**Air-driven gate valve for 38 mm high-vacuum lines**

**Who needs it, and why**
- Builders and users of vacuum systems, to shut a chamber off from its pump.
- The valve hangs in the line by its two ports, in any attitude.

**Must fit**
- Two CF40 (DN35CF) ports in line, with six tapped 1/4-28 holes each.
- Plant air at 4.8 to 6.9 bar, M5 fittings; no electric drive.
- The customer's solenoid valve, on two M3 threads 13.5 × 22.6 mm apart.

**Targets**
- Open: 38 mm bore completely clear.
- Length up to 270 mm; port face to port face up to 60 mm.
- Mass up to 3 kg, since the piping carries it.
- Vacuum down to 1e-9 mbar; bakeable at 150 °C with the air line removed.
- Shut: holds 1 bar from either side, and stays shut if the air fails.
- Opens against 30 mbar.
- The gate's seal must not rub while the gate travels.
- 100,000 cycles between seal changes.

**Environment and service**
- No grease, zinc, brass or paint in the vacuum.
- Seals are changed with the body left in the line.
- Helium must reach every joint that can be opened from outside, for leak tests.

**Business**
- 400 a year.
- Making cost up to €700.
- The maker is a small vacuum-component workshop. Its lathes have no face-grooving tool.

# The design

## What a clear bore and 1 bar ask for

The gate's seal must surround the 38.1 mm bore, so I put its middle line on 42 mm. One bar on that circle is 1,385 mm² × 0.101 MPa = 140 N. Squeezing a 2.5 mm FKM ring by 22% takes an estimated 420 N, and up to 470 N as the mechanism passes its tightest point. With about 29 N for a return spring, the gate needs up to 640 N.

A 46.5 mm gate must move at least 23.25 + 19.05 = 42.3 mm to clear the bore. It must then press squarely on the seat, because a ring dragged over the seat would rub.

## Getting 43 mm of travel into 270 mm of length

| Option | Result at the brief's limits |
|---|---|
| Gate slides with its ring on the seat | Fewest pieces, but the ring rubs on every stroke |
| Straight stem with a 43 mm stroke | Bellows 53 mm longer when stretched, cylinder 25 mm longer, about 20 mm of link room saved: about 300 mm |
| Short stem, linkage and rolling carriage | 17.9 mm stroke, 42.9 mm travel, 241.5 mm overall |

I take the third. The stem pushes a pair of upper links 18 mm from their anchor, and their far end, the knee, is at 41 mm. A 25 mm lower link then rolls the carriage toward the port.

A sliding stem seal would be shorter than a bellows, but it would drag air into the vacuum on every stroke. At 1e-9 mbar I choose an edge-welded bellows, with air inside and vacuum outside. It works between 20 and 37.9 mm, to both sides of its free length of 32 mm, which keeps its stress down over 100,000 cycles.

## Pressing the gate without rubbing it

The carriage is in two halves. Toggle links, pivoted in the aft half, meet the fore half at the gate's pin. When its front wheels meet the end wall, the last 2.9 mm of stroke folds it and moves the gate 1.5 mm to the seat. While rolling, the ring stands 0.85 mm clear, or 0.45 mm if the valve hangs so that the wheels drop onto the seat's side.

When shut, the toggles stand at 51° and the fore half at 10°. Each newton of push gives tan 51° + tan 10° = 1.4 N on the gate, so 640 N needs about 450 N of push. A 54 mm piston gives 2,290 mm² × 0.48 MPa = 1,100 N at the lowest air pressure.

The wheels roll on the wall opposite the seat and pass the gate's reaction into it. Side rollers take the lower link's slanting push.

## Staying shut without air

A return spring could hold the valve shut, but every opening would have to overcome it. Instead the knee goes 5° past straight before the piston lands on the cylinder's floor. The squeezed ring then holds the links there. A dog on the lower link would stop the knee at 7.5°, and serves as the reference for setting the piston.

The ring's squeeze depends on a long chain of pieces. A shim under the anchor corrects it in 0.05 mm steps, each worth 1.4% of squeeze.

## A flat body that opens at one end

Two 13 mm flanges leave 34 mm for the case. Milling the case from solid means a pocket 107 mm deep and only 20 mm high, too much machine time for a €700 valve. A stock 60 × 25 × 2.5 mm tube, broached to 57.2 × 20 mm inside, avoids that. Even if the narrow walls did nothing to clamp its edges, 1 bar would bend the broad wall with 0.1 × 57.2²/8 = 41 N·mm per mm, or 40 MPa.

The anchor, links and carriage all hang from the bonnet plate and withdraw through a 58.2 × 22 mm mouth. Two dowels on the seat's side prevent fitting the bonnet the wrong way round. The bonnet ring has 24% squeeze.

Steel for the cylinder, lid and piston, about 130 cm³, would add 0.7 kg and use up the margin under the 3 kg limit. These pieces are aluminium.

## Pieces, materials and what each process asks

| Pieces | Material | Process and its demands |
|---|---|---|
| Case | 304 | Stock tube, broached and bored; one section inside, its open end skimmed outside |
| Port and seat flanges | 304 | Turned, drilled, tapped; knife edge turned on both sides with a boring bar, groove round the seat milled in circles |
| End wall, body flange, bonnet plate | 304 | Milled from plate; rounded inside corners |
| Gate | 304 | Turned, bosses milled from the solid; ring groove milled in circles, then undercut with a cutter that passes its 2.2 mm mouth; no weld to warp it |
| Carriage halves; anchor | 304; 17-4PH | Milled, pivots reamed in line |
| Upper and lower links; stem and toggle links | 17-4PH; 304 | Laser-cut and reamed; one thickness each |
| Pins, wheels, rollers | 17-4PH | Turned, DLC-coated to run dry |
| Stem, bonnet cap | 304 | Turned |
| Guide bushing | Phosphor bronze | Turned; it sits on the air side |
| Bellows | 17-4PH | Stamped diaphragms, edge-welded |
| Bonnet tube, stand pipe, its flange | 304 | Turned; spigot and recess centre the stand pipe |
| Pipe base, anchor shim | 304 | Laser-cut from stock thickness |
| Cylinder, lid, piston | 6061-T6 | Turned; cylinder and lid PTFE-coated |
| Bracket | 6061-T6 | Sawn angle, drilled |
| Gate spring | 301 | Coiled wire |
| Lid gasket | Silicone | Cut from 1 mm sheet |
| Stitch welds at ports and stand pipe | 304L | 1.6 mm filler wire, laid by TIG |

O-rings, screws, washers, clips, dowels, lock nut, guide strip and hose fittings are bought. The anchor screws are vented.

## Building it around one gauging step

1. Weld the end wall, body flange, seat flange and port flange to the case; add the stitch welds; electropolish; press in the dowels.
2. Weld the bellows to the stem and the cap, and pin the stem link to the stem. Then weld on the bonnet tube and the bonnet plate; press in the bushing.
3. Build the carriage with its gate and spring. Fit the anchor on a 0.5 mm shim and pin the remaining links.
4. Lay the bonnet ring in its groove, slide the mechanism in, shut it by hand and gauge the gate's depth through the port. Withdraw it once to change the shim.
5. Fit the stand pipe, cylinder, bracket and bonnet screws.
6. With the dog on its pin, screw the piston down to the floor and a quarter turn on. Lock it and fit the lid.
7. Cycle the valve, check through a port that the parked gate clears the bore, and leak-test it.

## Check against the brief

- **Clear bore:** met at the drawn sizes on the 0.5 mm anchor shim, not shown on the thickest. On the 0.5 mm shim the parked gate stands 0.6 mm outside the 38.1 mm bore; a thicker shim moves it inward by the difference, and the thickest, 1 mm, leaves 0.13 mm. A 47 mm gate would overlap the bore's edge there by 0.12 mm, so I make it 46.5 mm, which leaves a rim of only 0.55 mm outside the ring groove, against 0.8 mm. The 0.13 mm is to be checked on the parked gate, since the links multiply an error in the piston's stroke by 41/18 = 2.3. Play in the lower and toggle links, 2 × 0.08 mm, can use it up when the valve hangs port end down, so the parking stroke must grow or the gate shrink before the thickest shims are used.
- **Length:** met, 241.5 of 270 mm, from the port flanges' rims to the lid.
- **Face to face:** met, 51 of 60 mm.
- **Mass:** met, 2.3 of 3 kg as drawn.
- **Ports, M5 air threads, solenoid threads:** met, with six 1/4-28 holes in each port, two M5 threads, and two M3 threads 13.5 × 22.6 mm apart.
- **Air supply:** 1,100 N at 4.8 bar; operation with real friction to be tested. At 6.9 bar the cylinder's wall carries 5 MPa and its six M3 screws 1,580 N, or 52 MPa, against yields of 240 and at least 210 MPa.
- **1e-9 mbar:** to be tested.
- **150 °C bake:** to be tested. The hose, its collar and the nylon barb washer come off first.
- **1 bar either way:** the 140 N is in the load sum; leakage to be tested.
- **Shut without air:** the knee stops 5° past straight; sealing to be tested.
- **Opening against 30 mbar:** 4 N resists an estimated 28 N of spring lift; a sticking ring is to be tested.
- **No rubbing:** met, 0.45 mm clear in the worst attitude. The ring does shift about 0.1 mm sideways while it is squeezed.
- **100,000 cycles:** to be tested. Wheel contact is an estimated 500 MPa on bare 304, which starts to yield under a roller at about 1.7 × 205 = 350 MPa. The track needs hard strips, or the wheels more width; neither is in the model yet.
- **Materials in vacuum:** met, with only stainless steel, FKM, DLC and silver plating there.
- **Service in the line:** met; the mechanism leaves with the bonnet.
- **Helium access:** met, by grooves at both ports and the bonnet.
- **Cost:** not costed; to be worked out for 400 a year against the €700 before release. Stock tubes, laser-cut links and one pin used in ten places serve it.

These weak spots stay open:
- The port welds draw the track in by an estimated 0.2 mm, so first bodies need gauging and every valve is gauged shut. If the rollers bind, the track must be broached wider.
- Only air and friction hold the valve open. The buyer must be asked whether it may drift shut when the air fails.
- A wrongly set piston puts its force on the dog, whose strength at 6.9 bar has yet to be calculated.

design.py (build123d, millimetres) builds the pieces and their assembly, and ends with product, the parts list, where each made piece names the folder of its shop programs. Its other words: bodies: what moves as one, the first standing still; joins: how the copies of a body hold; joints: a tree, each at 0 in the pose drawn; flexible: thin and springy; stops: copies that meet at the end of a range; loops: pins that close a linkage; followers: pushed along until they touch; springs: their two ends; cables: drawn only; order: each copy with the way it comes from, and how far; show: about six seconds of the product at work; stands: false if it is held, hung or bolted down; mounted: what a wall, door or bench holds; along: threaded on before the wire is fixed; part_of: the larger machine; in_place: wound, tied or threaded where it sits; yearly: how many are made in a year; spec: the ratings, loads, sizes and flows of such a product; harnesses: wires and cables with their ends, holds and runs, cut to length; tolerances: datums, sizes and fits that matter, by piece. Part 1 of 2:

FILE: design.py
from math import acos, asin, atan2, cos, degrees, hypot, radians, sin, sqrt, tan
from build123d import *

# x runs along the stem from the bonnet joint, y along the ports; the seat is on the +y side.
EDGE, PLAY, SIDE = 0.3, 0.04, 0.1      # edge break; running play on a diameter; play beside a link

# Case
CASE_W, CASE_T, CASE_WALL, CASE_R = 60, 25, 2.5, 2.5
CASE_END, END_T, END_R = 115.5, 3, 2
PORT_X, BORE = 86, 38.1

# Inside the case
TRACK_W, TRACK_R = 57.2, 0.5                              # broached; the ports' welds then draw it in by about 0.2
LANDING_W, LANDING_T, LANDING_H = 55.5, 10, 1.5           # the front wheels land here, clear of the end wall's weld
CASE_SOCKET, CASE_SKIM = 3, 0.25                          # the tube's end is milled to fit the body flange
SPIGOT_D, SEAT_SPIGOT, WELD_SINK = 41, 51, 0.5            # the ports' welds lie sunk: one inside the wheels' track, one outside the gate
SEAT_D, MOAT = 46, 1.5                                    # a groove round the seat keeps the weld's pull from it

# CF40 (DN35CF) flange
CF_D, CF_T, CF_EDGE = 69.6, 13, 0.5
CF_WALL, CF_FLOOR = 48.3, 1.2                             # gasket recess
CF_TIP, CF_TIP_DEEP, CF_FLANK, CF_INNER = 41.9, 0.65, 20, 0.1      # knife edge
CF_ROOT_R = 0.75                                          # between flank and wall
CF_CIRCLE, CF_BOLT, CF_PITCH = 58.7, 6.35, 0.907          # 1/4-28 UNF
CF_SLOT_W, CF_SLOT_DEEP = 1.5, 1.2
CF_HOLES = list(PolarLocations(CF_CIRCLE / 2, 6, 30))

# Bonnet joint
BONNET_W, BONNET_T, BONNET_R, PLATE = 86, 48, 3.2, 11.3
NOTCH_W, NOTCH_DEEP = 3, 0.6
MOUTH_W, MOUTH_T = 58.2, 22
SEAL_W, SEAL_T, SEAL_R = 64, 27.5, 6                      # middle line of the O-ring
SEAL_CORD, SEAL_GROOVE, SEAL_DEEP = 2.5, 3.3, 1.9
BOLT, BOLT_HOLE, BOLT_L, WASHER_T = 6, 6.6, 25, 1.6
SIDE_BOLT, SIDE_PITCH, END_BOLT, END_PITCH = 19.5, 28.3, 38.3, 15
BOLTS = [(u, v) for u in (END_BOLT, -END_BOLT) for v in (END_PITCH / 2, -END_PITCH / 2)]
BOLTS += [(k * SIDE_PITCH, v) for v in (SIDE_BOLT, -SIDE_BOLT) for k in (-1, 0, 1)]
DOWELS = [(-37.5, 18), (37.5, 18)]                        # both on the seat's side, so the bonnet fits one way only
DOWEL_D, DOWEL_L, DOWEL_OUT, DOWEL_DEEP, DOWEL_SLOT = 4, 10, 4, 6.5, 5
DOWEL_TIGHT, DOWEL_SLIP = 3.98, 4.03

# Stand pipe and bracket
OFFSET = 10.2                                             # the stem lies under the case's middle
BASE_T, PIPE_D, PIPE_BORE = 2.5, 33, 29.7                 # skimmed from 33.7 to clear the screws' heads
FOOT_X, FOOT_D, FOOT_T, FOOT_CIRCLE = -60.5, 49.5, 3.2, 42
FOOT_BOLT, FOOT_HOLE, FOOT_BOLT_L = 3, 3.4, 8
FOOT_HOLES = list(PolarLocations(FOOT_CIRCLE / 2, 6, 30))
PIPE_SOCKET, PIPE_SPIGOT = 1.5, 31.5
BRACKET_L, BRACKET_H, BRACKET_W, BRACKET_T, BRACKET_TOP = 48.5, 19, 31, 3, 51.5
BRACKET_HOLES = [(BRACKET_TOP - u, v) for u, v in BOLTS[:2]]
PAD_HOLES, PAD_THREAD, PAD_SINK = [(17.5, -11.3), (31, 11.3)], 3, 3.5

# Stitch welds, each drawn as the filler wire that is laid in its corner
FILLER = 1.6
PORT_STITCH, PIPE_STITCH = ((CF_D + FILLER) / 2, 15), ((PIPE_D + FILLER) / 2, 40)      # radius and angle
PORT_STITCHES = [s * a - PORT_STITCH[1] / 2 for a in (43, 148) for s in (1, -1)]

# Air cylinder; heights count from its foot
CYL_D, CYL_L, CONE_L = 66, 52.4, 6.8
AIR_PORTS, AIR_THREAD, AIR_PITCH = (10.5, 43.7), 5, 0.8   # M5 air ports
SPOT_D, SPOT_DEEP = 8, 0.5
VENT_W, VENT_DEEP, VENT_FROM = 3, 1.5, 13
LID_T, LID_EDGE, GASKET_T, GASKET_GAP = 7, 1, 1, 0.8
BARB_HEX_AF, BARB_HEX, BARB_L, BARB_IN, BARB_SEAL = 6.35, 4.5, 12, 4.5, 0.6
COLLAR_D, COLLAR_L, HOSE_D = 7, 5, 3.2

# Inside the cylinder
CYL_BORE, CYL_FLOOR, ROD_HOLE = 54, 7.8, 10.3             # 1100 N at 4.8 bar
CYL_MOUTH, LEAD_FROM, LEAD_L = 55.4, 39.3, 1.8            # the piston's ring passes the upper port without touching it
REGISTER = 2.6                                            # the cylinder is centred on the head of the stem's bushing
FOOT_TAP, FOOT_CORE, FOOT_DRILL = 5.6, 2.5, 6.4
ROD_GROOVE_D, ROD_GROOVE_W, ROD_GROOVE_Z = 13.3, 2.65, 3.9
LID_THREAD, LID_PITCH, LID_SEAT, RELIEF = 58, 1, 47.2, 1.5
KEY_D, KEY_DEEP, KEY_SPAN = 4, 4, 40                      # pin-spanner holes in lid and piston
PISTON_D, PISTON_T, HUB_D, HUB_L = 53.5, 11, 22, 4
RING_ROOT, RING_W, RING_Z = 49, 4.15, 9.1
BAND_ROOT, BAND_T, BAND_W, BAND_Z = 50.8, 1.5, 3, 5       # the guide strip keeps the piston off the bore
PISTON_RING, ROD_RING = (48.5, 3), (9.5, 2)               # O-rings, bore and cord
ROD_SOCKET, ROD_IN, SOCKET_GROOVE_Z = 8, 6.5, 1.3         # the piston can be screwed 1.2 either way on the stem
ROD_THREAD, ROD_PITCH, ROD_THREAD_L = 6, 1, 13
NUT_ROOM, NUT_Z, NUT_AF, NUT_T = 16, 15.5, 10, 3

# Stem and its seal
TUBE_D, TUBE_BORE, NECK, NECK_DEEP = 28, 26, 3, 4         # the tube is butted on a neck of its own section
WINDOW_W, WINDOW_L = 16, 19                               # the stem's way through the bonnet plate
CAP_X, CAP_LIP, CAP_STEP, CAP_T = -52, 1.5, 2, 6
BELLOWS_D, BELLOWS_BORE, BELLOWS_L, BELLOWS_FREE, FOLDS = 24, 15, 20, 32, 54
BUSH_D, BUSH_L, BUSH_HEAD, BUSH_HEAD_T, BUSH_TIGHT = 14, 24.5, 18, 4.5, 0.045
BREATHER_W, BREATHER_R = 2.5, 6                           # groove along the bushing, through which the bellows breathes
STEM_D, DISC_T = 10, 2
STEM_PLAY = 0.08                                          # pressing the bushing in takes up to 0.04 of it
FORK_NOSE, FORK_DEEP, FORK_EDGE = 4.5, 10, 1.5

# Gate and carriage
GATE_D, GATE_T = 46.5, 2.7                                # parked, it clears the bore even on the thickest anchor shim
GATE_GAP, LIFT = 0.2, 1.5                                 # off the seat when shut; drawn back to roll
GIVE = 0.1                                                # the lift that is lost under load, in the play of wheels and rollers
GATE_RING, GATE_CORD = 39.5, 2.5                          # 22% squeeze
DOVE_MOUTH, DOVE_ROOT, DOVE_DEEP, DOVE_WALL, DOVE_LIP = 2.2, 3.4, 1.75, 45, 0.15      # both lips close over the cord's middle
DOVE_VENT = 1.5                                           # slots through both lips vent the groove, and let a pick under the ring
PIN_D, PIN_HEAD, PIN_HEAD_T, PIN_TAIL, HEAD_SEAT = 4, 6, 1, 1, 6.5
CLIP_GROOVE, CLIP_D, CLIP_T, CLIP_SLOT = 3.2, 7, 0.6, 0.7      # DIN 6799
EYE, PIN_UP, LUG_W = 3.7, 4.2, 3.5                        # radius round the centre pin; its height over the gate's back
WHEEL_D, WHEEL_T, WHEEL_R, WHEEL_Z = 19.6, 4.3, 0.4, 23.9
WHEEL_WEB = 3.4                                           # the axle's coated head stands proud, and keeps the wheel off the narrow wall
ROLLER_D, ROLLER_AT, ROLLER_GAP = 10, 11.3, 0.15          # side rollers take the lower link's slanting push
TOGGLE_L, FORE_L, FORE_T, FORE_BAR_END = 11, 18.5, 9.8, 13
PIVOT_Y, TOGGLE_Z = -5.6, 12.3                            # toggles at 51 degrees when shut: 1 N of push is 1.4 N on the gate
AFT_T, AFT_PIN, AFT_BAR, AFT_SLOT, AFT_SINK = 11.7, 8.5, 4, 26, 1.5
EAR_W, AXLE_EAR, NOSE, CORNER = 3.5, 4, 4, 3
WING, WING_FLANK = 4.2, 60                                # metal round a roller's pin; slope of the wing toward the wheel

# Linkage
UPPER_L, LOWER_L, STEM_LINK_L, DRIVE_AT = 41, 25, 16, 18
LINK_W, THIN, THICK = 8, 3, 4
STOP_AT, DOG_L, DOG_W, DOG_TIP = 9, 9.4, 5, 1.5           # stop pin and dog, from the knee
LOCK, DOG_LOCK = 5, 7.5                                   # degrees past straight at which the piston, and the dog, stop the knee
ANCHOR_Z, ANCHOR_L, ANCHOR_T, ANCHOR_SINK = -23, 21, 3, 2
ANCHOR_BOLTS = [(0, 7.5), (0, -7.5)]
SHIM_T = 0.5                                              # 0 to 1 in steps of 0.05, each 1.4% of the gate's squeeze
BEAR = PLAY / 2                                           # eyes lie this much further out, so that play costs no squeeze
UPPER_HOLES = (-BEAR, DRIVE_AT, UPPER_L - STOP_AT, UPPER_L + BEAR)
LOWER_HOLES, TOGGLE_HOLES, FORE_HOLES = ((-BEAR, n + BEAR) for n in (LOWER_L, TOGGLE_L, FORE_L))

MID = OFFSET + CYL_D / 2                                  # height of the case's middle
CASE_X, BASE_X, SEAT_Y = PLATE - CASE_SOCKET, -PLATE - BASE_T, CASE_T / 2 - CASE_WALL
SOCKET = (CASE_W - 2 * CASE_SKIM + SIDE, CASE_T - 2 * CASE_SKIM + SIDE, CASE_R + SIDE)
WINDOW_AT = (WINDOW_L - WINDOW_W) / 2 - OFFSET

# The carriage, open and shut
SLOT, GRIP = THICK + 2 * SIDE, THICK + 2 * THIN + 4 * SIDE
CARRIAGE_Z = WHEEL_Z - SIDE
AXLE_GRIP = WHEEL_WEB + AXLE_EAR + 3 * SIDE
LEG_Z = CARRIAGE_Z + WHEEL_WEB + 3 * SIDE - GRIP
ROLLER_Z = (TRACK_W - ROLLER_D) / 2 - ROLLER_GAP
EAR_Z, CENTRE_Z = TOGGLE_Z - SIDE, TOGGLE_Z + THIN + SIDE
LUG_Z = EAR_Z - EAR_W - SIDE
AXLE_Y = WHEEL_D / 2 - SEAT_Y
DROP = AXLE_Y - PIVOT_Y
RISE_SHUT = SEAT_Y - GATE_GAP + GIVE - GATE_T - PIN_UP - AXLE_Y
RISE = RISE_SHUT - LIFT
CENTRE_Y = AXLE_Y + RISE
AFT_TOP = CENTRE_Y + PIN_UP


def run(length, rise):
    return sqrt(length ** 2 - rise ** 2)


def slope(length, rise):
    return degrees(asin(rise / length))


def push_x(rise):
    """Where the carriage is pushed, with the front wheels on the end wall and the centre pin at this rise."""
    return CASE_END - LANDING_H - WHEEL_D / 2 - run(FORE_L, rise) - run(TOGGLE_L, DROP + rise) - AFT_PIN


FORE_BAR = (FORE_T / 2 * run(FORE_L, RISE) - PIN_UP * FORE_L) / RISE      # the lifted gate rests on this edge
PUSH_SHUT = push_x(RISE_SHUT)
TOGGLE_OPEN, TOGGLE_SHUT = (slope(TOGGLE_L, DROP + r) for r in (RISE, RISE_SHUT))
AXLE_AT = -PIVOT_Y / tan(radians(TOGGLE_SHUT))            # the aft wheels stand where the toggles' thrust crosses the push

# The linkage, open and shut
REACH = hypot(UPPER_L + LOWER_L * cos(radians(LOCK)), LOWER_L * sin(radians(LOCK)))
ANCHOR_X = PUSH_SHUT - run(REACH, ANCHOR_Z)
ANCHOR_EYE = ANCHOR_X + ANCHOR_SINK - SHIM_T + BEAR
KNEE_Z, DRIVE_Z = ANCHOR_Z + UPPER_L, ANCHOR_Z + DRIVE_AT
PUSH_X = ANCHOR_X + run(LOWER_L, KNEE_Z)
AFT_X = PUSH_X + AFT_PIN
GATE_X = AFT_X + run(TOGGLE_L, DROP + RISE)
FRONT_X = GATE_X + run(FORE_L, RISE)
FORK_X = ANCHOR_X - run(STEM_LINK_L, DRIVE_Z + OFFSET)


def stroke(rise, knee=-1):
    """The stem's travel that folds the carriage to this rise; knee is 1 past centre."""
    reach = hypot(push_x(rise) - ANCHOR_X, ANCHOR_Z)
    swing = acos(-ANCHOR_Z / reach) + knee * acos((UPPER_L ** 2 + reach ** 2 - LOWER_L ** 2) / (2 * UPPER_L * reach))
    return ANCHOR_X + DRIVE_AT * sin(swing) - run(STEM_LINK_L, ANCHOR_Z + DRIVE_AT * cos(swing) + OFFSET) - FORK_X


STROKE = stroke(RISE_SHUT, 1)
DOG_FACE = STOP_AT * sin(radians(DOG_LOCK)) + (PIN_D - PLAY) / 2
DISC_Z = FORK_X - CAP_X - BELLOWS_L
PISTON_L = LID_SEAT - CYL_FLOOR - STROKE
PISTON_X = FOOT_X - LID_SEAT + PISTON_L
STEM_L = FORK_X - PISTON_X + ROD_IN
PLUG_L = CYL_L + GASKET_GAP - LID_SEAT
TUBE_L = CAP_STEP - CAP_X - PLATE - NECK
PIPE_L = BASE_X - FOOT_X - FOOT_T + PIPE_SOCKET

# Torsion spring, with one leg behind the fore carriage's bar and one behind the toggles' pivot
WIRE, COIL_R, COILS, COIL_PITCH, PRELOAD = 1.2, 2.9, 6, 1.3, 35      # lifts the gate with 28 N; it opens against 30 mbar, 4 N
COIL_DROP = COIL_R - WIRE / 2 - (PIN_D - PLAY) / 2
FORE_EDGE = Vector(FORE_BAR, -FORE_T / 2).rotate(Axis.Z, -slope(FORE_L, RISE))


def spring_leg(x, y, r=0):
    """Slope and length of a leg that passes under an edge, or a pin of radius r, at x, y from the centre pin."""
    far = hypot(x, y + COIL_DROP)
    return degrees(atan2(-y - COIL_DROP, x)) + slope(far, COIL_R + WIRE / 2 + r), round(far + 1)


FORE_LEG = spring_leg(FORE_EDGE.X, FORE_EDGE.Y)
AFT_LEG = spring_leg(GATE_X - AFT_X, PIVOT_Y - CENTRE_Y, (PIN_D - PLAY) / 2)
WRAP = 360 * COILS + FORE_LEG[0] + AFT_LEG[0]

CUT, UP = Mode.SUBTRACT, (Align.CENTER, Align.CENTER, Align.MIN)


def disc(d, z0, z1, mode=Mode.ADD):
    """A round boss, or a bore, from z0 to z1."""
    with Locations((0, 0, (z0 + z1) / 2)):
        Cylinder(d / 2, abs(z1 - z0), mode=mode)


def rims(piece, *circles):
    """The round edges of these (diameter, z)."""
    return [e for e in piece.edges().filter_by(GeomType.CIRCLE) for d, z in circles
            if abs(2 * e.radius - d) < 0.01 and abs(e.arc_center.Z - z) < 0.01]


def plan(corners):
    """A face from corners (x, y, radius)."""
    with BuildSketch() as s:
        Polygon(*[(x, y) for x, y, _ in corners], align=None)
        for x, y, r in corners:
            if r:
                fillet(s.vertices().sort_by_distance((x, y, 0))[0], r)
    return s.sketch


def bonnet_blank(thickness, hole):
    with BuildPart() as p:
        with BuildSketch():
            RectangleRounded(BONNET_W, BONNET_T, BONNET_R)
            with Locations(BOLTS):
                Circle(hole / 2, mode=CUT)
        extrude(amount=thickness)
    return p.part


def sleeve(d, bore, length):
    with BuildPart() as p:
        disc(d, 0, length)
        disc(bore, 0, length, CUT)
    return p.part


def link(holes, width, thickness):
    with BuildPart() as p:
        with BuildSketch():
            SlotCenterPoint(((holes[0] + holes[-1]) / 2, 0), (holes[-1], 0), width)
            with Locations([(x, 0) for x in holes]):
                Circle(PIN_D / 2, mode=CUT)
        extrude(amount=thickness / 2, both=True)
    return p.part


def make_case():
    with BuildPart() as p:
        with BuildSketch(Plane.YZ.offset(CASE_X - PORT_X)):
            RectangleRounded(CASE_W - 2 * CASE_SKIM, CASE_T - 2 * CASE_SKIM, CASE_R)
        extrude(amount=CASE_SOCKET + SIDE)
        with BuildSketch(Plane.YZ.offset(CASE_END - PORT_X)):
            RectangleRounded(CASE_W, CASE_T, CASE_R)
        extrude(amount=PLATE + SIDE - CASE_END)
        with BuildSketch(Plane.YZ):
            RectangleRounded(TRACK_W, 2 * SEAT_Y, TRACK_R)
        extrude(amount=PORT_X, both=True, mode=CUT)
        chamfer(p.faces().sort_by(Axis.X)[0].inner_wires()[0].edges(), EDGE)      # leads the carriage in
        disc(SEAT_SPIGOT, 0, CASE_T, CUT)
        disc(SPIGOT_D, -CASE_T, 0, CUT)
    return p.part


def make_end_wall():
    with BuildPart() as p:
        with BuildSketch():
            RectangleRounded(CASE_W, CASE_T, CASE_R)
        extrude(amount=END_T)
        fillet(p.edges().group_by(Axis.Z)[-1], END_R)
        with BuildSketch():
            RectangleRounded(LANDING_W, LANDING_T, END_R)
        extrude(amount=-LANDING_H)
    return p.part


KNIFE = [(0, 0, 0), (0, -CF_FLOOR, 0), (CF_TIP / 2 - CF_INNER, -CF_FLOOR, 0), (CF_TIP / 2, -CF_TIP_DEEP, 0),
         (CF_WALL / 2, -CF_TIP_DEEP - (CF_WALL - CF_TIP) / 2 * tan(radians(CF_FLANK)), CF_ROOT_R), (CF_WALL / 2, 0, 0)]


def make_port_flange(spigot=SPIGOT_D):
    with BuildPart() as p:
        disc(CF_D, -CF_T, 0)
        disc(spigot - SIDE, WELD_SINK - CF_T - CASE_WALL, -CF_T)
        Hole(BORE / 2)
        chamfer(rims(p, (CF_D, 0), (CF_D, -CF_T)), CF_EDGE)
        with BuildSketch(Plane.XZ):
            add(plan(KNIFE))
        revolve(mode=CUT)
        with Locations(CF_HOLES):
            Hole(CF_BOLT / 2)
        with BuildSketch():                                  # leak-test grooves
            with PolarLocations((CF_D + CF_WALL) / 4, 2):
                SlotCenterToCenter((CF_D - CF_WALL) / 2, CF_SLOT_W)
        extrude(amount=-CF_SLOT_DEEP, mode=CUT)
    return p.part


def make_seat_flange():
    seat = -CF_T - CASE_WALL
    with BuildPart() as p:
        add(make_port_flange(SEAT_SPIGOT))
        disc(SEAT_D + 2 * MOAT, seat, seat + MOAT, CUT)
        disc(SEAT_D, seat, -CF_T)
        Hole(BORE / 2)
        chamfer(rims(p, (BORE, seat)), EDGE)
    return p.part


def make_body_flange():
    with BuildPart() as p:
        add(bonnet_blank(PLATE, BOLT))
        with BuildSketch():
            RectangleRounded(MOUTH_W, MOUTH_T, CORNER)
        extrude(amount=PLATE, mode=CUT)
        with BuildSketch(Plane.XY.offset(PLATE)):
            RectangleRounded(*SOCKET)
        extrude(amount=-CASE_SOCKET, mode=CUT)
        with BuildSketch():                                  # O-ring groove
            RectangleRounded(SEAL_W + SEAL_GROOVE, SEAL_T + SEAL_GROOVE, SEAL_R + SEAL_GROOVE / 2)
            RectangleRounded(SEAL_W - SEAL_GROOVE, SEAL_T - SEAL_GROOVE, SEAL_R - SEAL_GROOVE / 2, mode=CUT)
        extrude(amount=SEAL_DEEP, mode=CUT)
        with PolarLocations((BONNET_W + SEAL_W) / 4, 2):     # leak-test grooves
            Box((BONNET_W - SEAL_W) / 2, NOTCH_W, NOTCH_DEEP, align=UP, mode=CUT)
        with Locations([(u, -v) for u, v in DOWELS]):
            disc(DOWEL_TIGHT, 0, DOWEL_DEEP, CUT)
    return p.part


def make_bonnet_plate():
    with BuildPart() as p:
        add(bonnet_blank(PLATE, BOLT_HOLE))
        with Locations((-OFFSET, 0)):
            disc(TUBE_D, PLATE, PLATE + NECK)
            disc(TUBE_BORE, PLATE + NECK - NECK_DEEP, PLATE + NECK, CUT)
        with BuildSketch():
            with Locations((WINDOW_AT, 0)):
                SlotOverall(WINDOW_L, WINDOW_W)
        extrude(amount=PLATE, mode=CUT)
        with BuildSketch():                                  # the anchor's bed
            with Locations((ANCHOR_Z, 0)):
                SlotOverall(ANCHOR_L + 1, LINK_W + PLAY, rotation=90)
        extrude(amount=ANCHOR_SINK, mode=CUT)
        with Locations([(ANCHOR_Z + u, v, ANCHOR_SINK) for u, v in ANCHOR_BOLTS]):
            disc(FOOT_BOLT, 0, FOOT_TAP, CUT)
            disc(FOOT_CORE, 0, FOOT_DRILL, CUT)
        with BuildSketch():
            with Locations(DOWELS[0]):
                Circle(DOWEL_SLIP / 2)
            with Locations(DOWELS[1]):
                SlotOverall(DOWEL_SLOT, DOWEL_SLIP)
        extrude(amount=DOWEL_DEEP, mode=CUT)
    return p.part


def make_bonnet_tube():
    return sleeve(TUBE_D, TUBE_BORE, TUBE_L)


def make_bonnet_cap():
    with BuildPart() as p:
        disc(BELLOWS_D, 0, CAP_LIP)
        disc(TUBE_BORE - SIDE, CAP_LIP, CAP_STEP)
        disc(TUBE_D, CAP_STEP, CAP_T)
        Hole(BUSH_D / 2)
        chamfer(rims(p, (BUSH_D, 0), (BUSH_D, CAP_T), (TUBE_D, CAP_T)), EDGE)
    return p.part


def make_bellows():
    # the outline of the edge-welded folds
    return sleeve(BELLOWS_D, BELLOWS_BORE, BELLOWS_L)


def make_guide_bushing():
    with BuildPart() as p:
        disc(BUSH_HEAD - PLAY, 0, BUSH_HEAD_T)
        disc(BUSH_D + BUSH_TIGHT, -CAP_T, 0)
        disc(BUSH_D - 1, -BUSH_L, -CAP_T)
        Hole(STEM_D / 2)
        chamfer(rims(p, (STEM_D, BUSH_HEAD_T), (STEM_D, -BUSH_L), (BUSH_D + BUSH_TIGHT, -CAP_T), (BUSH_HEAD - PLAY, BUSH_HEAD_T)), EDGE)
        with BuildSketch(Plane.YZ.offset(BREATHER_R)):
            SlotCenterPoint((0, 0), (0, CAP_T + BREATHER_W), BREATHER_W)
        extrude(amount=BUSH_HEAD, mode=CUT)
    return p.part


def make_stem():
    """One piece from the fork to the piston."""
    end = STEM_L + ROD_THREAD_L
    with BuildPart() as p:
        disc(STEM_D - STEM_PLAY, -FORK_NOSE, STEM_L)
        disc(BELLOWS_D, DISC_Z - DISC_T, DISC_Z)
        disc(ROD_THREAD - RELIEF, STEM_L, STEM_L + RELIEF)
        disc(ROD_THREAD, STEM_L + RELIEF, end)
        chamfer(rims(p, (STEM_D - STEM_PLAY, -FORK_NOSE)), FORK_EDGE)
        chamfer(rims(p, (STEM_D - STEM_PLAY, STEM_L), (ROD_THREAD, end)), 2 * EDGE)
        with Locations((0, 0, -FORK_NOSE)):
            Box(STEM_D, SLOT, FORK_DEEP, align=UP, mode=CUT)
        with Locations(Rot(90, 0, 0)):
            Hole(PIN_D / 2)
    return p.part


def make_pipe_base():
    with BuildPart() as p:
        add(bonnet_blank(BASE_T, BOLT_HOLE))
        with Locations((-OFFSET, 0)):
            Hole((PIPE_SPIGOT + 2 * SIDE) / 2)
    return p.part


def make_stand_pipe():
    with BuildPart() as p:
        disc(PIPE_D, 0, PIPE_L)
        disc(PIPE_SPIGOT, -PIPE_SOCKET, 0)
        Hole(PIPE_BORE / 2)
    return p.part


def make_pipe_flange():
    with BuildPart() as p:
        add(sleeve(FOOT_D, PIPE_BORE, FOOT_T))
        disc(PIPE_D + SIDE, 0, PIPE_SOCKET, CUT)
        chamfer(rims(p, (FOOT_D, 0)), EDGE)
        with Locations(FOOT_HOLES):
            Hole(FOOT_HOLE / 2)
    return p.part


def stitch(radius, angle):
    with BuildPart() as p:
        with BuildSketch(Plane.XZ):
            with Locations((radius, 0)):
                Circle(FILLER / 2)
        revolve(revolution_arc=angle)
    return p.part


def make_port_stitch():
    return stitch(*PORT_STITCH)


def make_pipe_stitch():
    return stitch(*PIPE_STITCH)


def make_cylinder():
    with BuildPart() as p:
        Cone(FOOT_D / 2, CYL_D / 2, CONE_L, align=UP)
        disc(CYL_D, CONE_L, CYL_L)
        disc(BUSH_HEAD, 0, REGISTER, CUT)
        disc(CYL_BORE, CYL_FLOOR, CYL_L, CUT)
        with Locations((0, 0, LEAD_FROM)):
            Cone(CYL_BORE / 2, CYL_MOUTH / 2, LEAD_L, align=UP, mode=CUT)
        disc(CYL_MOUTH, LEAD_FROM + LEAD_L, CYL_L, CUT)
        disc(LID_THREAD, LID_SEAT, CYL_L, CUT)
        disc(LID_THREAD + EDGE, LID_SEAT, LID_SEAT + RELIEF, CUT)
        Hole(ROD_HOLE / 2)
        disc(ROD_GROOVE_D, ROD_GROOVE_Z, ROD_GROOVE_Z + ROD_GROOVE_W, CUT)
        chamfer(rims(p, (CYL_D, CYL_L)), EDGE)
        with Locations(FOOT_HOLES):
            disc(FOOT_BOLT, 0, FOOT_TAP, CUT)
            disc(FOOT_CORE, 0, FOOT_DRILL, CUT)
        with BuildSketch(Plane.XY.offset(VENT_DEEP)):        # vent of stand pipe and bellows
            SlotCenterPoint((FOOT_D / 2, 0), (VENT_FROM, 0), VENT_W)
        extrude(amount=-VENT_DEEP, mode=CUT)
        with Locations([Pos(CYL_D / 2, 0, z) * Rot(0, 90, 0) for z in AIR_PORTS]):
            CounterBoreHole(AIR_THREAD / 2, SPOT_D / 2, SPOT_DEEP, CYL_D - CYL_BORE)
    return p.part


def make_lid():
    with BuildPart() as p:
        disc(CYL_D, 0, LID_T)
        disc(LID_THREAD - RELIEF, -RELIEF, 0)
        disc(LID_THREAD, -PLUG_L, -RELIEF)
        chamfer(rims(p, (CYL_D, LID_T)), LID_EDGE)
        chamfer(rims(p, (CYL_D, 0)), EDGE)
        chamfer(rims(p, (LID_THREAD, -PLUG_L)), 2 * EDGE)
        with PolarLocations(KEY_SPAN / 2, 2):
            disc(KEY_D, LID_T - KEY_DEEP, LID_T, CUT)
    return p.part


def make_lid_gasket():
    return sleeve(CYL_D - 2 * EDGE, LID_THREAD, GASKET_T)


def make_piston():
    """With the dog on its pin, it is screwed down to the cylinder's floor and a quarter turn on, so that it takes the air's force."""
    with BuildPart() as p:
        disc(PISTON_D, HUB_L, HUB_L + PISTON_T)
        chamfer(rims(p, (PISTON_D, HUB_L), (PISTON_D, HUB_L + PISTON_T)), EDGE)
        for root, width, z in ((BAND_ROOT, BAND_W, BAND_Z), (RING_ROOT, RING_W, RING_Z)):
            with Locations((0, 0, z)):
                add(sleeve(CYL_D, root, width), mode=CUT)
        disc(HUB_D, 0, PISTON_L)                             # the hubs end the stroke
        Hole(ROD_THREAD / 2)
        disc(STEM_D, 0, ROD_SOCKET, CUT)
        disc(ROD_GROOVE_D, SOCKET_GROOVE_Z, SOCKET_GROOVE_Z + ROD_GROOVE_W, CUT)
        disc(NUT_ROOM, NUT_Z, PISTON_L, CUT)
        with PolarLocations(KEY_SPAN / 2, 2, 90):            # held here while its nut is tightened, so that the bellows isn't twisted
            disc(KEY_D, HUB_L + PISTON_T - KEY_DEEP, PISTON_L, CUT)
    return p.part


def make_bracket():
    with BuildPart() as p:
        with BuildSketch():
            Rectangle(BRACKET_L, BRACKET_T, align=Align.MIN)
            Rectangle(BRACKET_T, BRACKET_H, align=Align.MIN)
        extrude(amount=BRACKET_W / 2, both=True)
        with Locations([Plane.XZ * Pos(place) for place in PAD_HOLES]):      # for the solenoid valve
            CounterSinkHole(PAD_THREAD / 2, PAD_SINK / 2, counter_sink_angle=90)
        with BuildSketch(Plane.YZ):
            with Locations(BRACKET_HOLES):
                Circle(BOLT_HOLE / 2)
        extrude(amount=BRACKET_T, mode=CUT)
    return p.part


def anchor_foot(width, thickness):
    with BuildPart() as p:
        with BuildSketch():
            SlotOverall(ANCHOR_L, width, rotation=90)
            with Locations(ANCHOR_BOLTS):
                Circle(FOOT_HOLE / 2, mode=CUT)
        extrude(amount=thickness)
    return p.part


def make_anchor():
    with BuildPart() as p:
        add(anchor_foot(LINK_W, ANCHOR_T))
        Box(LINK_W, THICK, ANCHOR_EYE + NOSE, align=UP)
        with Locations(Pos(0, 0, ANCHOR_EYE) * Rot(90, 0, 0)):
            Hole(PIN_D / 2)
    return p.part


def make_anchor_shim():
    """Sets the squeeze: the shut gate's depth is gauged through the seat's port, and the shim changed by 1.4 times the error."""
    return anchor_foot(LINK_W - 2 * EDGE, SHIM_T)


def make_upper_link():
    return link(UPPER_HOLES, LINK_W - 2 * SIDE, THIN)


def make_stem_link():
    return link((0, STEM_LINK_L), LINK_W, THICK)


def make_toggle_link():
    return link(TOGGLE_HOLES, LINK_W - 2 * SIDE, THIN)


def make_lower_link():
    with BuildPart() as p:
        add(link(LOWER_HOLES, LINK_W, THICK))
        with BuildSketch():                                  # stop dog
            Polygon((-DOG_L, -DOG_FACE), (-DOG_L, -DOG_FACE - DOG_TIP), (0, -DOG_FACE - DOG_W),
                    (LINK_W / 2, -LINK_W / 2), (0, -DOG_FACE), align=None)
        extrude(amount=THICK / 2, both=True)
    return p.part


def both_sides(half):
    return half + [(x, -y, r) for x, y, r in reversed(half)]


# Plans of the carriage halves, as corners with their radii
WING_TIP = WING * tan(radians(WING_FLANK / 2)) - ROLLER_AT
WING_ROOT = WING_TIP + (ROLLER_Z + WING - CARRIAGE_Z) / tan(radians(WING_FLANK))
ROLLER_ROOM = ROLLER_D + SLOT
AFT_HOLES = [(-ROLLER_AT, ROLLER_Z), (-AFT_PIN - BEAR, 0), (-ROLLER_AT, -ROLLER_Z)]
AFT_PLAN = both_sides([
    (-AFT_BAR, EAR_Z - EAR_W, CORNER), (EYE, EAR_Z - EAR_W, 0), (EYE, EAR_Z, 0), (-AFT_BAR - CORNER, EAR_Z, CORNER),
    (-AFT_BAR - CORNER, CARRIAGE_Z - AXLE_EAR, CORNER), (AXLE_AT + NOSE, CARRIAGE_Z - AXLE_EAR, EDGE), (AXLE_AT + NOSE, CARRIAGE_Z, EDGE),
    (WING_ROOT, CARRIAGE_Z, CORNER), (WING_TIP, ROLLER_Z + WING, CORNER), (-ROLLER_AT - WING, ROLLER_Z + WING, CORNER),
    (-ROLLER_AT - WING, ROLLER_Z - WING, CORNER), (-AFT_PIN - NOSE - 1, AFT_SLOT / 2 + 2, CORNER)])
FORE_PLAN = both_sides([
    (FORE_BAR_END, LEG_Z, CORNER), (FORE_L + NOSE, LEG_Z, EDGE), (FORE_L + NOSE, CARRIAGE_Z, EDGE), (FORE_BAR, CARRIAGE_Z, CORNER),
    (FORE_BAR, EAR_Z, CORNER), (-EYE, EAR_Z, 0), (-EYE, EAR_Z - EAR_W, 0), (FORE_BAR, EAR_Z - EAR_W, CORNER)])


def make_aft_carriage():
    with BuildPart() as p:
        with BuildSketch(Plane.XY.offset(AFT_TOP)):
            add(plan(AFT_PLAN))
        extrude(amount=PIVOT_Y - EYE - AFT_TOP)
        with Locations((-AFT_BAR, 0, AFT_TOP - AFT_T)):      # room for the clips
            Box(2 * AFT_PIN, CASE_W, AFT_T, align=(Align.MAX, Align.CENTER, Align.MAX), mode=CUT)
        with Locations((0, 0, PIVOT_Y + EYE)):               # room for the fore carriage's ears
            Box(2 * EYE, 2 * CENTRE_Z, AFT_T, align=(Align.MIN, Align.CENTER, Align.MIN), mode=CUT)
        with BuildSketch(Plane.YZ.offset(EDGE - AFT_BAR)):   # the lower link's eye swings in here
            SlotOverall(AFT_SLOT, SLOT)
        extrude(amount=-2 * AFT_PIN, mode=CUT)
        with BuildSketch(Plane.YZ.offset(ROLLER_D / 2 + EDGE - ROLLER_AT)):
            with GridLocations(2 * ROLLER_Z, 0, 2, 1):
                SlotOverall(ROLLER_ROOM, SLOT)
        extrude(amount=-2 * AFT_PIN, mode=CUT)
        with Locations([(x, y, AFT_TOP) for x, y in AFT_HOLES]):
            CounterBoreHole(PIN_D / 2, HEAD_SEAT / 2, AFT_SINK)
        with Locations(Pos(0, 0, PIVOT_Y) * Rot(90, 0, 0)):
            Hole(PIN_D / 2)
        with Locations([Pos(AXLE_AT, s * CARRIAGE_Z, AXLE_Y) * Rot(-90 * s, 0, 0) for s in (1, -1)]):
            Hole(PIN_D / 2, AXLE_EAR + 1)
    return p.part


def make_fore_carriage():
    with BuildPart() as p:
        with BuildSketch():
            add(plan(FORE_PLAN))
        extrude(amount=FORE_T / 2, both=True)
        with BuildSketch(Plane.XZ):
            with Locations((FORE_L - EYE, 0)):
                RectangleRounded(2 * FORE_L, 2 * EYE, CORNER)
            with Locations((FORE_BAR + FORE_L / 2, 0)):
                Rectangle(FORE_L, FORE_T)
            with Locations([(x, 0) for x in FORE_HOLES]):
                Circle(PIN_D / 2, mode=CUT)
        extrude(amount=WHEEL_Z, both=True, mode=Mode.INTERSECT)
    return p.part


DOVE_R = (GATE_RING + GATE_CORD) / 2
DOVE_EDGE = DOVE_MOUTH / 2 + DOVE_LIP - DOVE_LIP / tan(radians(DOVE_WALL / 2))
DOVE_KNEE = (DOVE_ROOT / 2 - DOVE_EDGE) * tan(radians(DOVE_WALL))
DOVE_SIDES = [[(DOVE_R + s * x, z, r) for x, z, r in ((DOVE_ROOT, 1, 0), (DOVE_ROOT, 0, 0), (DOVE_EDGE, 0, DOVE_LIP),
                                                     (DOVE_ROOT / 2, -DOVE_KNEE, 0), (DOVE_ROOT / 2, -DOVE_DEEP, 0))]
              for s in (-1, 1)]


def make_gate():
    with BuildPart() as p:
        disc(GATE_D, -GATE_T, 0)
        chamfer(rims(p, (GATE_D, 0)), EDGE)
        with BuildSketch(Plane.XZ):
            add(plan(DOVE_SIDES[0] + DOVE_SIDES[1][::-1]))
        revolve(mode=CUT)
        with BuildSketch():
            with PolarLocations(DOVE_R + DOVE_ROOT / 2, 2):
                SlotCenterToCenter(2 * DOVE_ROOT, DOVE_VENT)
        extrude(amount=-DOVE_VENT, mode=CUT)
        with BuildSketch(Plane.XY.offset(-GATE_T)):          # bosses
            with GridLocations(0, 2 * LUG_Z - LUG_W, 1, 2):
                Rectangle(2 * EYE, LUG_W)
        extrude(amount=-PIN_UP - EYE)
        with Locations(Pos(0, 0, -GATE_T - PIN_UP - BEAR) * Rot(90, 0, 0)):
            Hole(PIN_D / 2)
    return p.part


def make_wheel():
    with BuildPart() as p:
        add(sleeve(WHEEL_D, PIN_D, WHEEL_T))
        disc(HEAD_SEAT, WHEEL_WEB, WHEEL_T, CUT)
        fillet(rims(p, (WHEEL_D, WHEEL_T)), WHEEL_R)
    return p.part


def make_side_roller():
    return sleeve(ROLLER_D, PIN_D, THICK)


def headed_pin(grip):
    end = grip + CLIP_SLOT + PIN_TAIL
    with BuildPart() as p:
        disc(PIN_HEAD, -PIN_HEAD_T, 0)
        disc(PIN_D - PLAY, 0, end)
        chamfer(rims(p, (PIN_D - PLAY, end)), EDGE)
        with Locations((0, 0, grip)):                        # groove for DIN 6799 3.2
            add(sleeve(PIN_HEAD, CLIP_GROOVE, CLIP_SLOT), mode=CUT)
    return p.part


def make_link_pin():
    return headed_pin(GRIP)


def make_aft_axle():
    return headed_pin(AXLE_GRIP)


def make_centre_pin():
    """One carries the gate; a second is the toggles' pivot in the aft carriage."""
    end = CENTRE_Z + CLIP_SLOT + PIN_TAIL
    with BuildPart() as p:
        disc(PIN_D - PLAY, -end, end)
        chamfer(p.edges().filter_by(GeomType.CIRCLE), EDGE)
        with Locations((0, 0, CENTRE_Z), (0, 0, -CENTRE_Z - CLIP_SLOT)):      # grooves for DIN 6799 3.2
            add(sleeve(PIN_HEAD, CLIP_GROOVE, CLIP_SLOT), mode=CUT)
    return p.part


def make_gate_spring():
    height = COIL_PITCH * WRAP / 360
    with BuildPart() as p:
        with BuildLine() as path:
            coil = Helix(COIL_PITCH, height, COIL_R, (0, 0, -height / 2))
            leg = Line(coil @ 0 - (0, FORE_LEG[1]), coil @ 0)
            Line(coil @ 1, coil @ 1 + Vector(0, AFT_LEG[1]).rotate(Axis.Z, WRAP))
        with BuildSketch(Plane(leg @ 0, z_dir=leg % 0)):
            Circle(WIRE / 2)
        sweep(path=path.wire())
    return p.part


# Bought parts
def make_screw(d, length, vent=0):
    head, key = {3: (5.5, 2.5), 5: (8.5, 4), 6: (10, 5)}[d]      # ISO 4762
    with BuildPart() as p:
        disc(d, -length, 0)
        disc(head, 0, d)
        chamfer(rims(p, (head, d), (d, -length)), d / 10)
        with BuildSketch(Plane.XY.offset(d)):
            RegularPolygon(key / 2, 6, major_radius=False)
        extrude(amount=-0.55 * d, mode=CUT)
        if vent:
            Hole(vent / 2)
        else:
            with BuildSketch():                              # straight knurl
                with PolarLocations(0.615 * head, 30):
                    Circle(head / 8)
            extrude(amount=d, mode=CUT)
    return p.part


def make_clip():
    with BuildPart() as p:
        with BuildSketch():
            Circle(CLIP_D / 2)
            Circle(CLIP_GROOVE / 2, mode=CUT)
            Polygon((0, -1.2), (CLIP_D / 2, -1.5), (CLIP_D / 2, 1.5), (0, 1.2), align=None, mode=CUT)
        extrude(amount=CLIP_T)
    return p.part


def make_dowel():
    with BuildPart() as p:
        disc(DOWEL_D, 0, DOWEL_L)
        chamfer(p.edges().filter_by(GeomType.CIRCLE), DOWEL_D / 10)
    return p.part


def make_nut():
    with BuildPart() as p:
        with BuildSketch():
            RegularPolygon(NUT_AF / 2, 6, major_radius=False)
        extrude(amount=NUT_T)
        Hole(ROD_THREAD / 2)
    return p.part


def make_o_ring(bore, cord):
    with BuildPart() as p:
        Torus((bore + cord) / 2, cord / 2)
    return p.part


def make_bonnet_o_ring():
    with BuildSketch() as groove:
        RectangleRounded(SEAL_W, SEAL_T, SEAL_R)
    with BuildPart() as p:
        with BuildSketch(Plane.XZ):
            with Locations((SEAL_W / 2, 0)):
                Circle(SEAL_CORD / 2)
        sweep(path=groove.wire())
    return p.part


def make_hose_barb():
    with BuildPart() as p:
        with BuildSketch():
            RegularPolygon(BARB_HEX_AF / 2, 6, major_radius=False)
        extrude(amount=BARB_HEX)
        disc(AIR_THREAD, -BARB_IN, 0)
        disc(HOSE_D, BARB_HEX, BARB_HEX + COLLAR_L)          # with the hose's end on it
        disc(2.4, BARB_HEX, BARB_L)
        Hole(0.7)
    return p.part


def at(x, y=0, z=0):
    return [x, y, MID + z]


def back(x, y=0, z=-OFFSET):
    """A piece whose z points toward the lid and whose x points up."""
    return Plane(at(x, y, z), (0, 0, 1), (-1, 0, 0)).location


def ahead(x, z=0):
    return Plane(at(x, 0, z), (0, 0, 1), (1, 0, 0)).location


def flat(x, y, z, angle=0, side=1):
    """A piece whose z points to the seat (or away from it), its x raised by the angle."""
    return Pos(at(x, y, z)) * Rot(0, -angle, 0) * Rot(-90 * side, 0, 0)


def axial(x, y, z, side, angle=0):
    """A piece on an upright pin, z from the middle, facing outward."""
    return Pos(at(x, y, side * z)) * Rot(0, 0, angle) * Rot(90 - 90 * side, 0, 0)


def spring_tip(side, angle, length):
    a = radians(angle)
    return at(GATE_X + side * (COIL_R * sin(a) + length * cos(a)), CENTRE_Y - COIL_DROP + COIL_R * cos(a) - length * sin(a),
              -side * COIL_PITCH * WRAP / 720)

PINS = [(FORK_X, GRIP / 2, -OFFSET)] + [(ANCHOR_X, GRIP / 2, z) for z in (ANCHOR_Z, DRIVE_Z, KNEE_Z - STOP_AT, KNEE_Z)]
PINS += [(PUSH_X, AFT_TOP - AFT_SINK, 0)]
AXLES = [(x, side, grip) for x, grip in ((AFT_X + AXLE_AT, AXLE_GRIP), (FRONT_X, GRIP)) for side in (1, -1)]
ROLLERS = [(AFT_X - ROLLER_AT, side * ROLLER_Z) for side in (1, -1)]
CENTRE_PINS = [(GATE_X, CENTRE_Y), (AFT_X, PIVOT_Y)]
BARB_X, BARB_Z = FOOT_X - AIR_PORTS[1], CYL_D / 2 - OFFSET - SPOT_DEEP + BARB_SEAL

if __name__ == "__main__":
    upper, toggle, wheel, roller, dowel = make_upper_link(), make_toggle_link(), make_wheel(), make_side_roller(), make_dowel()
    pin, axle, centre_pin, clip, washer = make_link_pin(), make_aft_axle(), make_centre_pin(), make_clip(), sleeve(12, 6.4, WASHER_T)
    bolt, foot_bolt = make_screw(BOLT, BOLT_L), make_screw(FOOT_BOLT, FOOT_BOLT_L)
    vented_bolt, rod_ring = make_screw(FOOT_BOLT, FOOT_BOLT_L, vent=0.8), make_o_ring(*ROD_RING)
    port_stitch, pipe_stitch = make_port_stitch(), make_pipe_stitch()
    assembly = Compound(children=[
        flat(PORT_X, 0, 0) * make_case(),  # Case-1
        ahead(CASE_END) * make_end_wall(),  # End wall-1
        flat(PORT_X, -CASE_T / 2 - CF_T, 0, side=-1) * make_port_flange(),  # Port flange-1
        flat(PORT_X, CASE_T / 2 + CF_T, 0) * make_seat_flange(),  # Seat flange-1
        *[flat(PORT_X, s * (CASE_T + FILLER) / 2, 0, side=s) * Rot(0, 0, a) * port_stitch for s in (-1, 1) for a in PORT_STITCHES],  # Port stitch
        ahead(0) * make_body_flange(),  # Body flange-1
        *[back(DOWEL_L - DOWEL_OUT, v, u) * dowel for u, v in DOWELS],  # Dowel
        ahead(SEAL_DEEP / 2) * make_bonnet_o_ring(),  # Bonnet O-ring-1
        back(0, z=0) * make_bonnet_plate(),  # Bonnet plate-1
        back(-PLATE - NECK) * make_bonnet_tube(),  # Bonnet tube-1
        back(CAP_X) * make_bonnet_cap(),  # Bonnet cap-1
        back(CAP_X + BELLOWS_L) * make_bellows(),  # Bellows-1
        back(CAP_X - CAP_T) * make_guide_bushing(),  # Guide bushing-1
        back(FORK_X) * make_stem(),  # Stem-1
        back(-PLATE, z=0) * make_pipe_base(),  # Pipe base-1
        back(BASE_X) * make_stand_pipe(),  # Stand pipe-1
        back(FOOT_X + FOOT_T) * make_pipe_flange(),  # Pipe flange-1
        *[back(FOOT_X + FOOT_T + FILLER / 2) * place * pipe_stitch for place in PolarLocations(0, 3, 60 - PIPE_STITCH[1] / 2)],  # Pipe stitch
        Plane(at(BASE_X, 0, BRACKET_TOP), (-1, 0, 0), (0, -1, 0)).location * make_bracket(),  # Bracket-1
        *[back(BASE_X - BRACKET_T, v, u) * washer for u, v in BOLTS[:2]],  # Washer
        *[back(BASE_X - BRACKET_T - WASHER_T, v, u) * bolt for u, v in BOLTS[:2]],  # Bonnet screw
        *[back(BASE_X, v, u) * bolt for u, v in BOLTS[2:]],  # Bonnet screw
        back(FOOT_X) * make_cylinder(),  # Cylinder-1
        *[back(FOOT_X + FOOT_T) * place * Rot(180, 0, 0) * foot_bolt for place in FOOT_HOLES],  # Cylinder screw
        *[back(x - ROD_GROOVE_W / 2) * rod_ring for x in (FOOT_X - ROD_GROOVE_Z, PISTON_X - SOCKET_GROOVE_Z)],  # Rod O-ring
        back(PISTON_X) * make_piston(),  # Piston-1
        back(PISTON_X - RING_Z - RING_W / 2) * make_o_ring(*PISTON_RING),  # Piston O-ring-1
        back(PISTON_X - BAND_Z) * sleeve(BAND_ROOT + 2 * BAND_T, BAND_ROOT, BAND_W - SIDE),  # Guide strip-1
        back(PISTON_X - NUT_Z) * make_nut(),  # Piston lock nut-1
        back(FOOT_X - CYL_L + (GASKET_T - GASKET_GAP) / 2) * make_lid_gasket(),  # Lid gasket-1
        back(FOOT_X - CYL_L - GASKET_GAP) * make_lid(),  # Lid-1
        Pos(at(BARB_X, 0, BARB_Z - BARB_SEAL)) * sleeve(7.6, AIR_THREAD, BARB_SEAL),  # Barb washer-1
        Pos(at(BARB_X, 0, BARB_Z)) * make_hose_barb(),  # Hose barb-1
        Pos(at(BARB_X, 0, BARB_Z + BARB_HEX)) * sleeve(COLLAR_D, HOSE_D, COLLAR_L),  # Hose collar-1
        ahead(-ANCHOR_SINK, ANCHOR_Z) * make_anchor_shim(),  # Anchor shim-1
        ahead(SHIM_T - ANCHOR_SINK, ANCHOR_Z) * make_anchor(),  # Anchor-1
        *[ahead(SHIM_T - ANCHOR_SINK + ANCHOR_T, ANCHOR_Z) * Pos(place) * vented_bolt for place in ANCHOR_BOLTS],  # Anchor screw
        *[flat(ANCHOR_X, s * (GRIP - THIN - SIDE) / 2, ANCHOR_Z, 90) * upper for s in (-1, 1)],  # Upper link
        flat(FORK_X, 0, -OFFSET, slope(STEM_LINK_L, DRIVE_Z + OFFSET)) * make_stem_link(),  # Stem link-1
        flat(ANCHOR_X, 0, KNEE_Z, -slope(LOWER_L, KNEE_Z)) * make_lower_link(),  # Lower link-1
        flat(AFT_X, 0, 0) * make_aft_carriage(),  # Aft carriage-1
        *[axial(AFT_X, PIVOT_Y, TOGGLE_Z + THIN / 2, s, TOGGLE_OPEN) * toggle for s in (1, -1)],  # Toggle link
        flat(GATE_X, CENTRE_Y, 0) * Rot(0, slope(FORE_L, RISE), 0) * make_fore_carriage(),  # Fore carriage-1
        flat(GATE_X, AFT_TOP + GATE_T, 0) * make_gate(),  # Gate-1
        flat(GATE_X, AFT_TOP + GATE_T - DOVE_DEEP + GATE_CORD / 2, 0) * make_o_ring(GATE_RING, GATE_CORD),  # Gate O-ring-1
        *[axial(x, y, 0, 1) * centre_pin for x, y in CENTRE_PINS],  # Centre pin
        axial(GATE_X, CENTRE_Y - COIL_DROP, 0, 1, 90 - FORE_LEG[0]) * make_gate_spring(),  # Gate spring-1
        *[axial(x, AXLE_Y, WHEEL_Z, s) * wheel for x, s, _ in AXLES],  # Wheel
        *[flat(x, -THICK / 2, z) * roller for x, z in ROLLERS],  # Side roller
        *[flat(x, y, z, side=-1) * pin for x, y, z in PINS],  # Link pin
        *[axial(x, AXLE_Y, -WHEEL_Z - WHEEL_WEB, -s) * pin for x, s, _ in AXLES[2:]],  # Link pin
        *[flat(x, AFT_TOP - AFT_SINK, z, side=-1) * pin for x, z in ROLLERS],  # Link pin
        *[axial(x, AXLE_Y, -WHEEL_Z - WHEEL_WEB, -s) * axle for x, s, _ in AXLES[:2]],  # Aft axle
        *[flat(x, y - GRIP, z, 180, -1) * clip for x, y, z in PINS],  # Clip
        *[axial(x, AXLE_Y, grip - WHEEL_Z - WHEEL_WEB, -s, 90) * clip for x, s, grip in AXLES],  # Clip
        *[axial(x, y, CENTRE_Z, s, 90) * clip for x, y in CENTRE_PINS for s in (1, -1)],  # Clip
        *[flat(x, AFT_TOP - AFT_SINK - GRIP, z, 180, -1) * clip for x, z in ROLLERS],  # Clip
    ])


def made(*names, material="stainless steel 304", finish="stainless steel", **more):
    return {n: {"folder": n.lower().replace(" ", "_"), "material": material, "finish": finish, **more} for n in names}


def o_ring(bore, cord):
    return {"bought": f"ORING {bore}x{cord}", "material": "rubber FKM", "finish": "black rubber"}


def thread(male, d, pitch, z0, z1):
    return [{"male": male, "d": d, "pitch": pitch, "from": [0, 0, z0], "to": [0, 0, z1]}]


def copies(name, *numbers):
    return [f"{name}-{n}" for n in numbers]


def hinge(name, on, moves, where, axis, **more):
    return {"name": name, "type": "hinge", "on": on, "moves": moves, "at": where, "axis": axis, **more}


def put(names, way, travel):
    return {"put": [names] if isinstance(names, str) else names, "from": way, "travel": travel}


def group(name, first, *steps):
    return {"group": name, "steps": [{"put": [first]}, *steps]}


def folded(share, seconds=0.12, knee=-1):
    rise = RISE + share * LIFT
    return {"move": {"stroke": stroke(rise, knee), "fold": slope(TOGGLE_L, DROP + rise) - TOGGLE_OPEN}, "seconds": seconds}


FOLDING = [folded(share) for share in (0.3, 0.6, 0.8, 0.95, 1.028)]      # the last is dead centre
PX, NX, PY, NY, PZ, NZ = [1, 0, 0], [-1, 0, 0], [0, 1, 0], [0, -1, 0], [0, 0, 1], [0, 0, -1]
TOGGLE_TURN, FORE_TURN = TOGGLE_SHUT - TOGGLE_OPEN, slope(FORE_L, RISE_SHUT) - slope(FORE_L, RISE)

product = {
    "name": "CF35 pneumatic vacuum gate valve",
    "yearly": 400,
    "pieces": {
        **made("Case", "End wall", "Port flange", "Seat flange", "Body flange", "Bonnet plate", "Bonnet tube", "Bonnet cap",
               "Pipe base", "Stand pipe", "Pipe flange", "Anchor shim", "Stem link", "Toggle link", "Aft carriage", "Fore carriage", "Gate"),
        **made("Port stitch", "Pipe stitch", material="stainless steel 304L"),
        **made("Stem", threads=thread(True, ROD_THREAD, ROD_PITCH, STEM_L + RELIEF, STEM_L + ROD_THREAD_L)),
        **made("Anchor", "Upper link", "Lower link", "Link pin", "Aft axle", "Centre pin", "Wheel", "Side roller",
               material="stainless steel 17-4PH"),                  # from stock aged to H1025
        **made("Bellows", material="stainless steel 17-4PH"),
        **made("Gate spring", material="stainless spring steel 301"),
        **made("Guide bushing", material="phosphor bronze", finish="bronze"),
        **made("Bracket", material="aluminium 6061-T6", finish="aluminium"),
        **made("Piston", material="aluminium 6061-T6", finish="aluminium", threads=thread(False, ROD_THREAD, ROD_PITCH, ROD_SOCKET, NUT_Z)),
        **made("Cylinder", material="aluminium 6061-T6", finish="black ptfe",
               threads=thread(False, LID_THREAD, LID_PITCH, CYL_L, LID_SEAT + RELIEF)),
        **made("Lid", material="aluminium 6061-T6", finish="black ptfe",
               threads=thread(True, LID_THREAD, LID_PITCH, -RELIEF, -PLUG_L)),
        **made("Lid gasket", material="silicone", finish="light grey rubber"),
        "Bonnet O-ring": {"bought": "FKM O-ring 52 x 2.5, laid in a rectangular groove", "material": "rubber FKM", "finish": "black rubber"},
        "Gate O-ring": o_ring(39, GATE_CORD),      # stretched under the inner lip of its dovetail
        "Piston O-ring": o_ring(*PISTON_RING), "Rod O-ring": o_ring(*ROD_RING),
        "Bonnet screw": {"bought": f"ISO4762 M{BOLT}x{BOLT_L}", "material": "stainless steel 304", "finish": "stainless steel"},
        "Cylinder screw": {"bought": f"ISO4762 M{FOOT_BOLT}x{FOOT_BOLT_L}", "material": "stainless steel 304", "finish": "stainless steel"},
        "Anchor screw": {"bought": f"ISO4762 M{FOOT_BOLT}x{FOOT_BOLT_L}", "material": "stainless steel 304", "finish": "stainless steel"},      # vented, silver-plated
        "Piston lock nut": {"bought": f"ISO4035 M{ROD_THREAD}", "material": "stainless steel 304", "finish": "stainless steel"},
        "Washer": {"bought": f"ISO7089 M{BOLT}", "material": "stainless steel 304", "finish": "stainless steel"},
        "Dowel": {"bought": f"ISO2338 {DOWEL_D}x{DOWEL_L}", "material": "stainless steel 304", "finish": "stainless steel"},
        "Clip": {"bought": f"DIN6799 {CLIP_GROOVE}", "material": "stainless spring steel 301", "finish": "stainless steel"},
        "Guide strip": {"bought": "PTFE piston guide strip 3 x 1.5, cut to length", "material": "PTFE", "finish": "brown plastic", "flexible": True},
        "Barb washer": {"bought": "M5 nylon sealing washer", "material": "PA6", "finish": "white plastic"},
        "Hose barb": {"bought": "M5 hose barb for hose 3.2 x 1.6", "material": "brass C360", "finish": "brass", "threads": thread(True, AIR_THREAD, AIR_PITCH, 0, -BARB_IN)},
        "Hose collar": {"bought": "nylon hose collar for hose 3.2 x 1.6", "material": "PA6", "finish": "#eee8d0 plastic"},
    },
    "bodies": {
        "frame": ["Case-1"],
        "stem": ["Stem-1", "Piston-1", "Piston O-ring-1", "Guide strip-1", "Rod O-ring-2", "Piston lock nut-1", "Link pin-1", "Clip-1"],
        "upper links": copies("Upper link", 1, 2) + copies("Link pin", 2, 3, 4, 5) + copies("Clip", 2, 3, 4, 5),
        "stem link": ["Stem link-1"],
        "lower link": ["Lower link-1"],
        "aft carriage": ["Aft carriage-1", "Centre pin-2"] + copies("Link pin", 6, 9, 10) + copies("Aft axle", 1, 2)
                        + copies("Clip", 6, 7, 8, 13, 14, 15, 16),
        "toggle 1": ["Toggle link-1"],
        "toggle 2": ["Toggle link-2"],
        "fore carriage": ["Fore carriage-1", "Centre pin-1", "Gate spring-1"] + copies("Link pin", 7, 8) + copies("Clip", 9, 10, 11, 12),
        "gate": ["Gate-1", "Gate O-ring-1"],
        **{f"wheel {n}": [f"Wheel-{n}"] for n in (1, 2, 3, 4)},
        **{f"roller {n}": [f"Side roller-{n}"] for n in (1, 2)},
    },
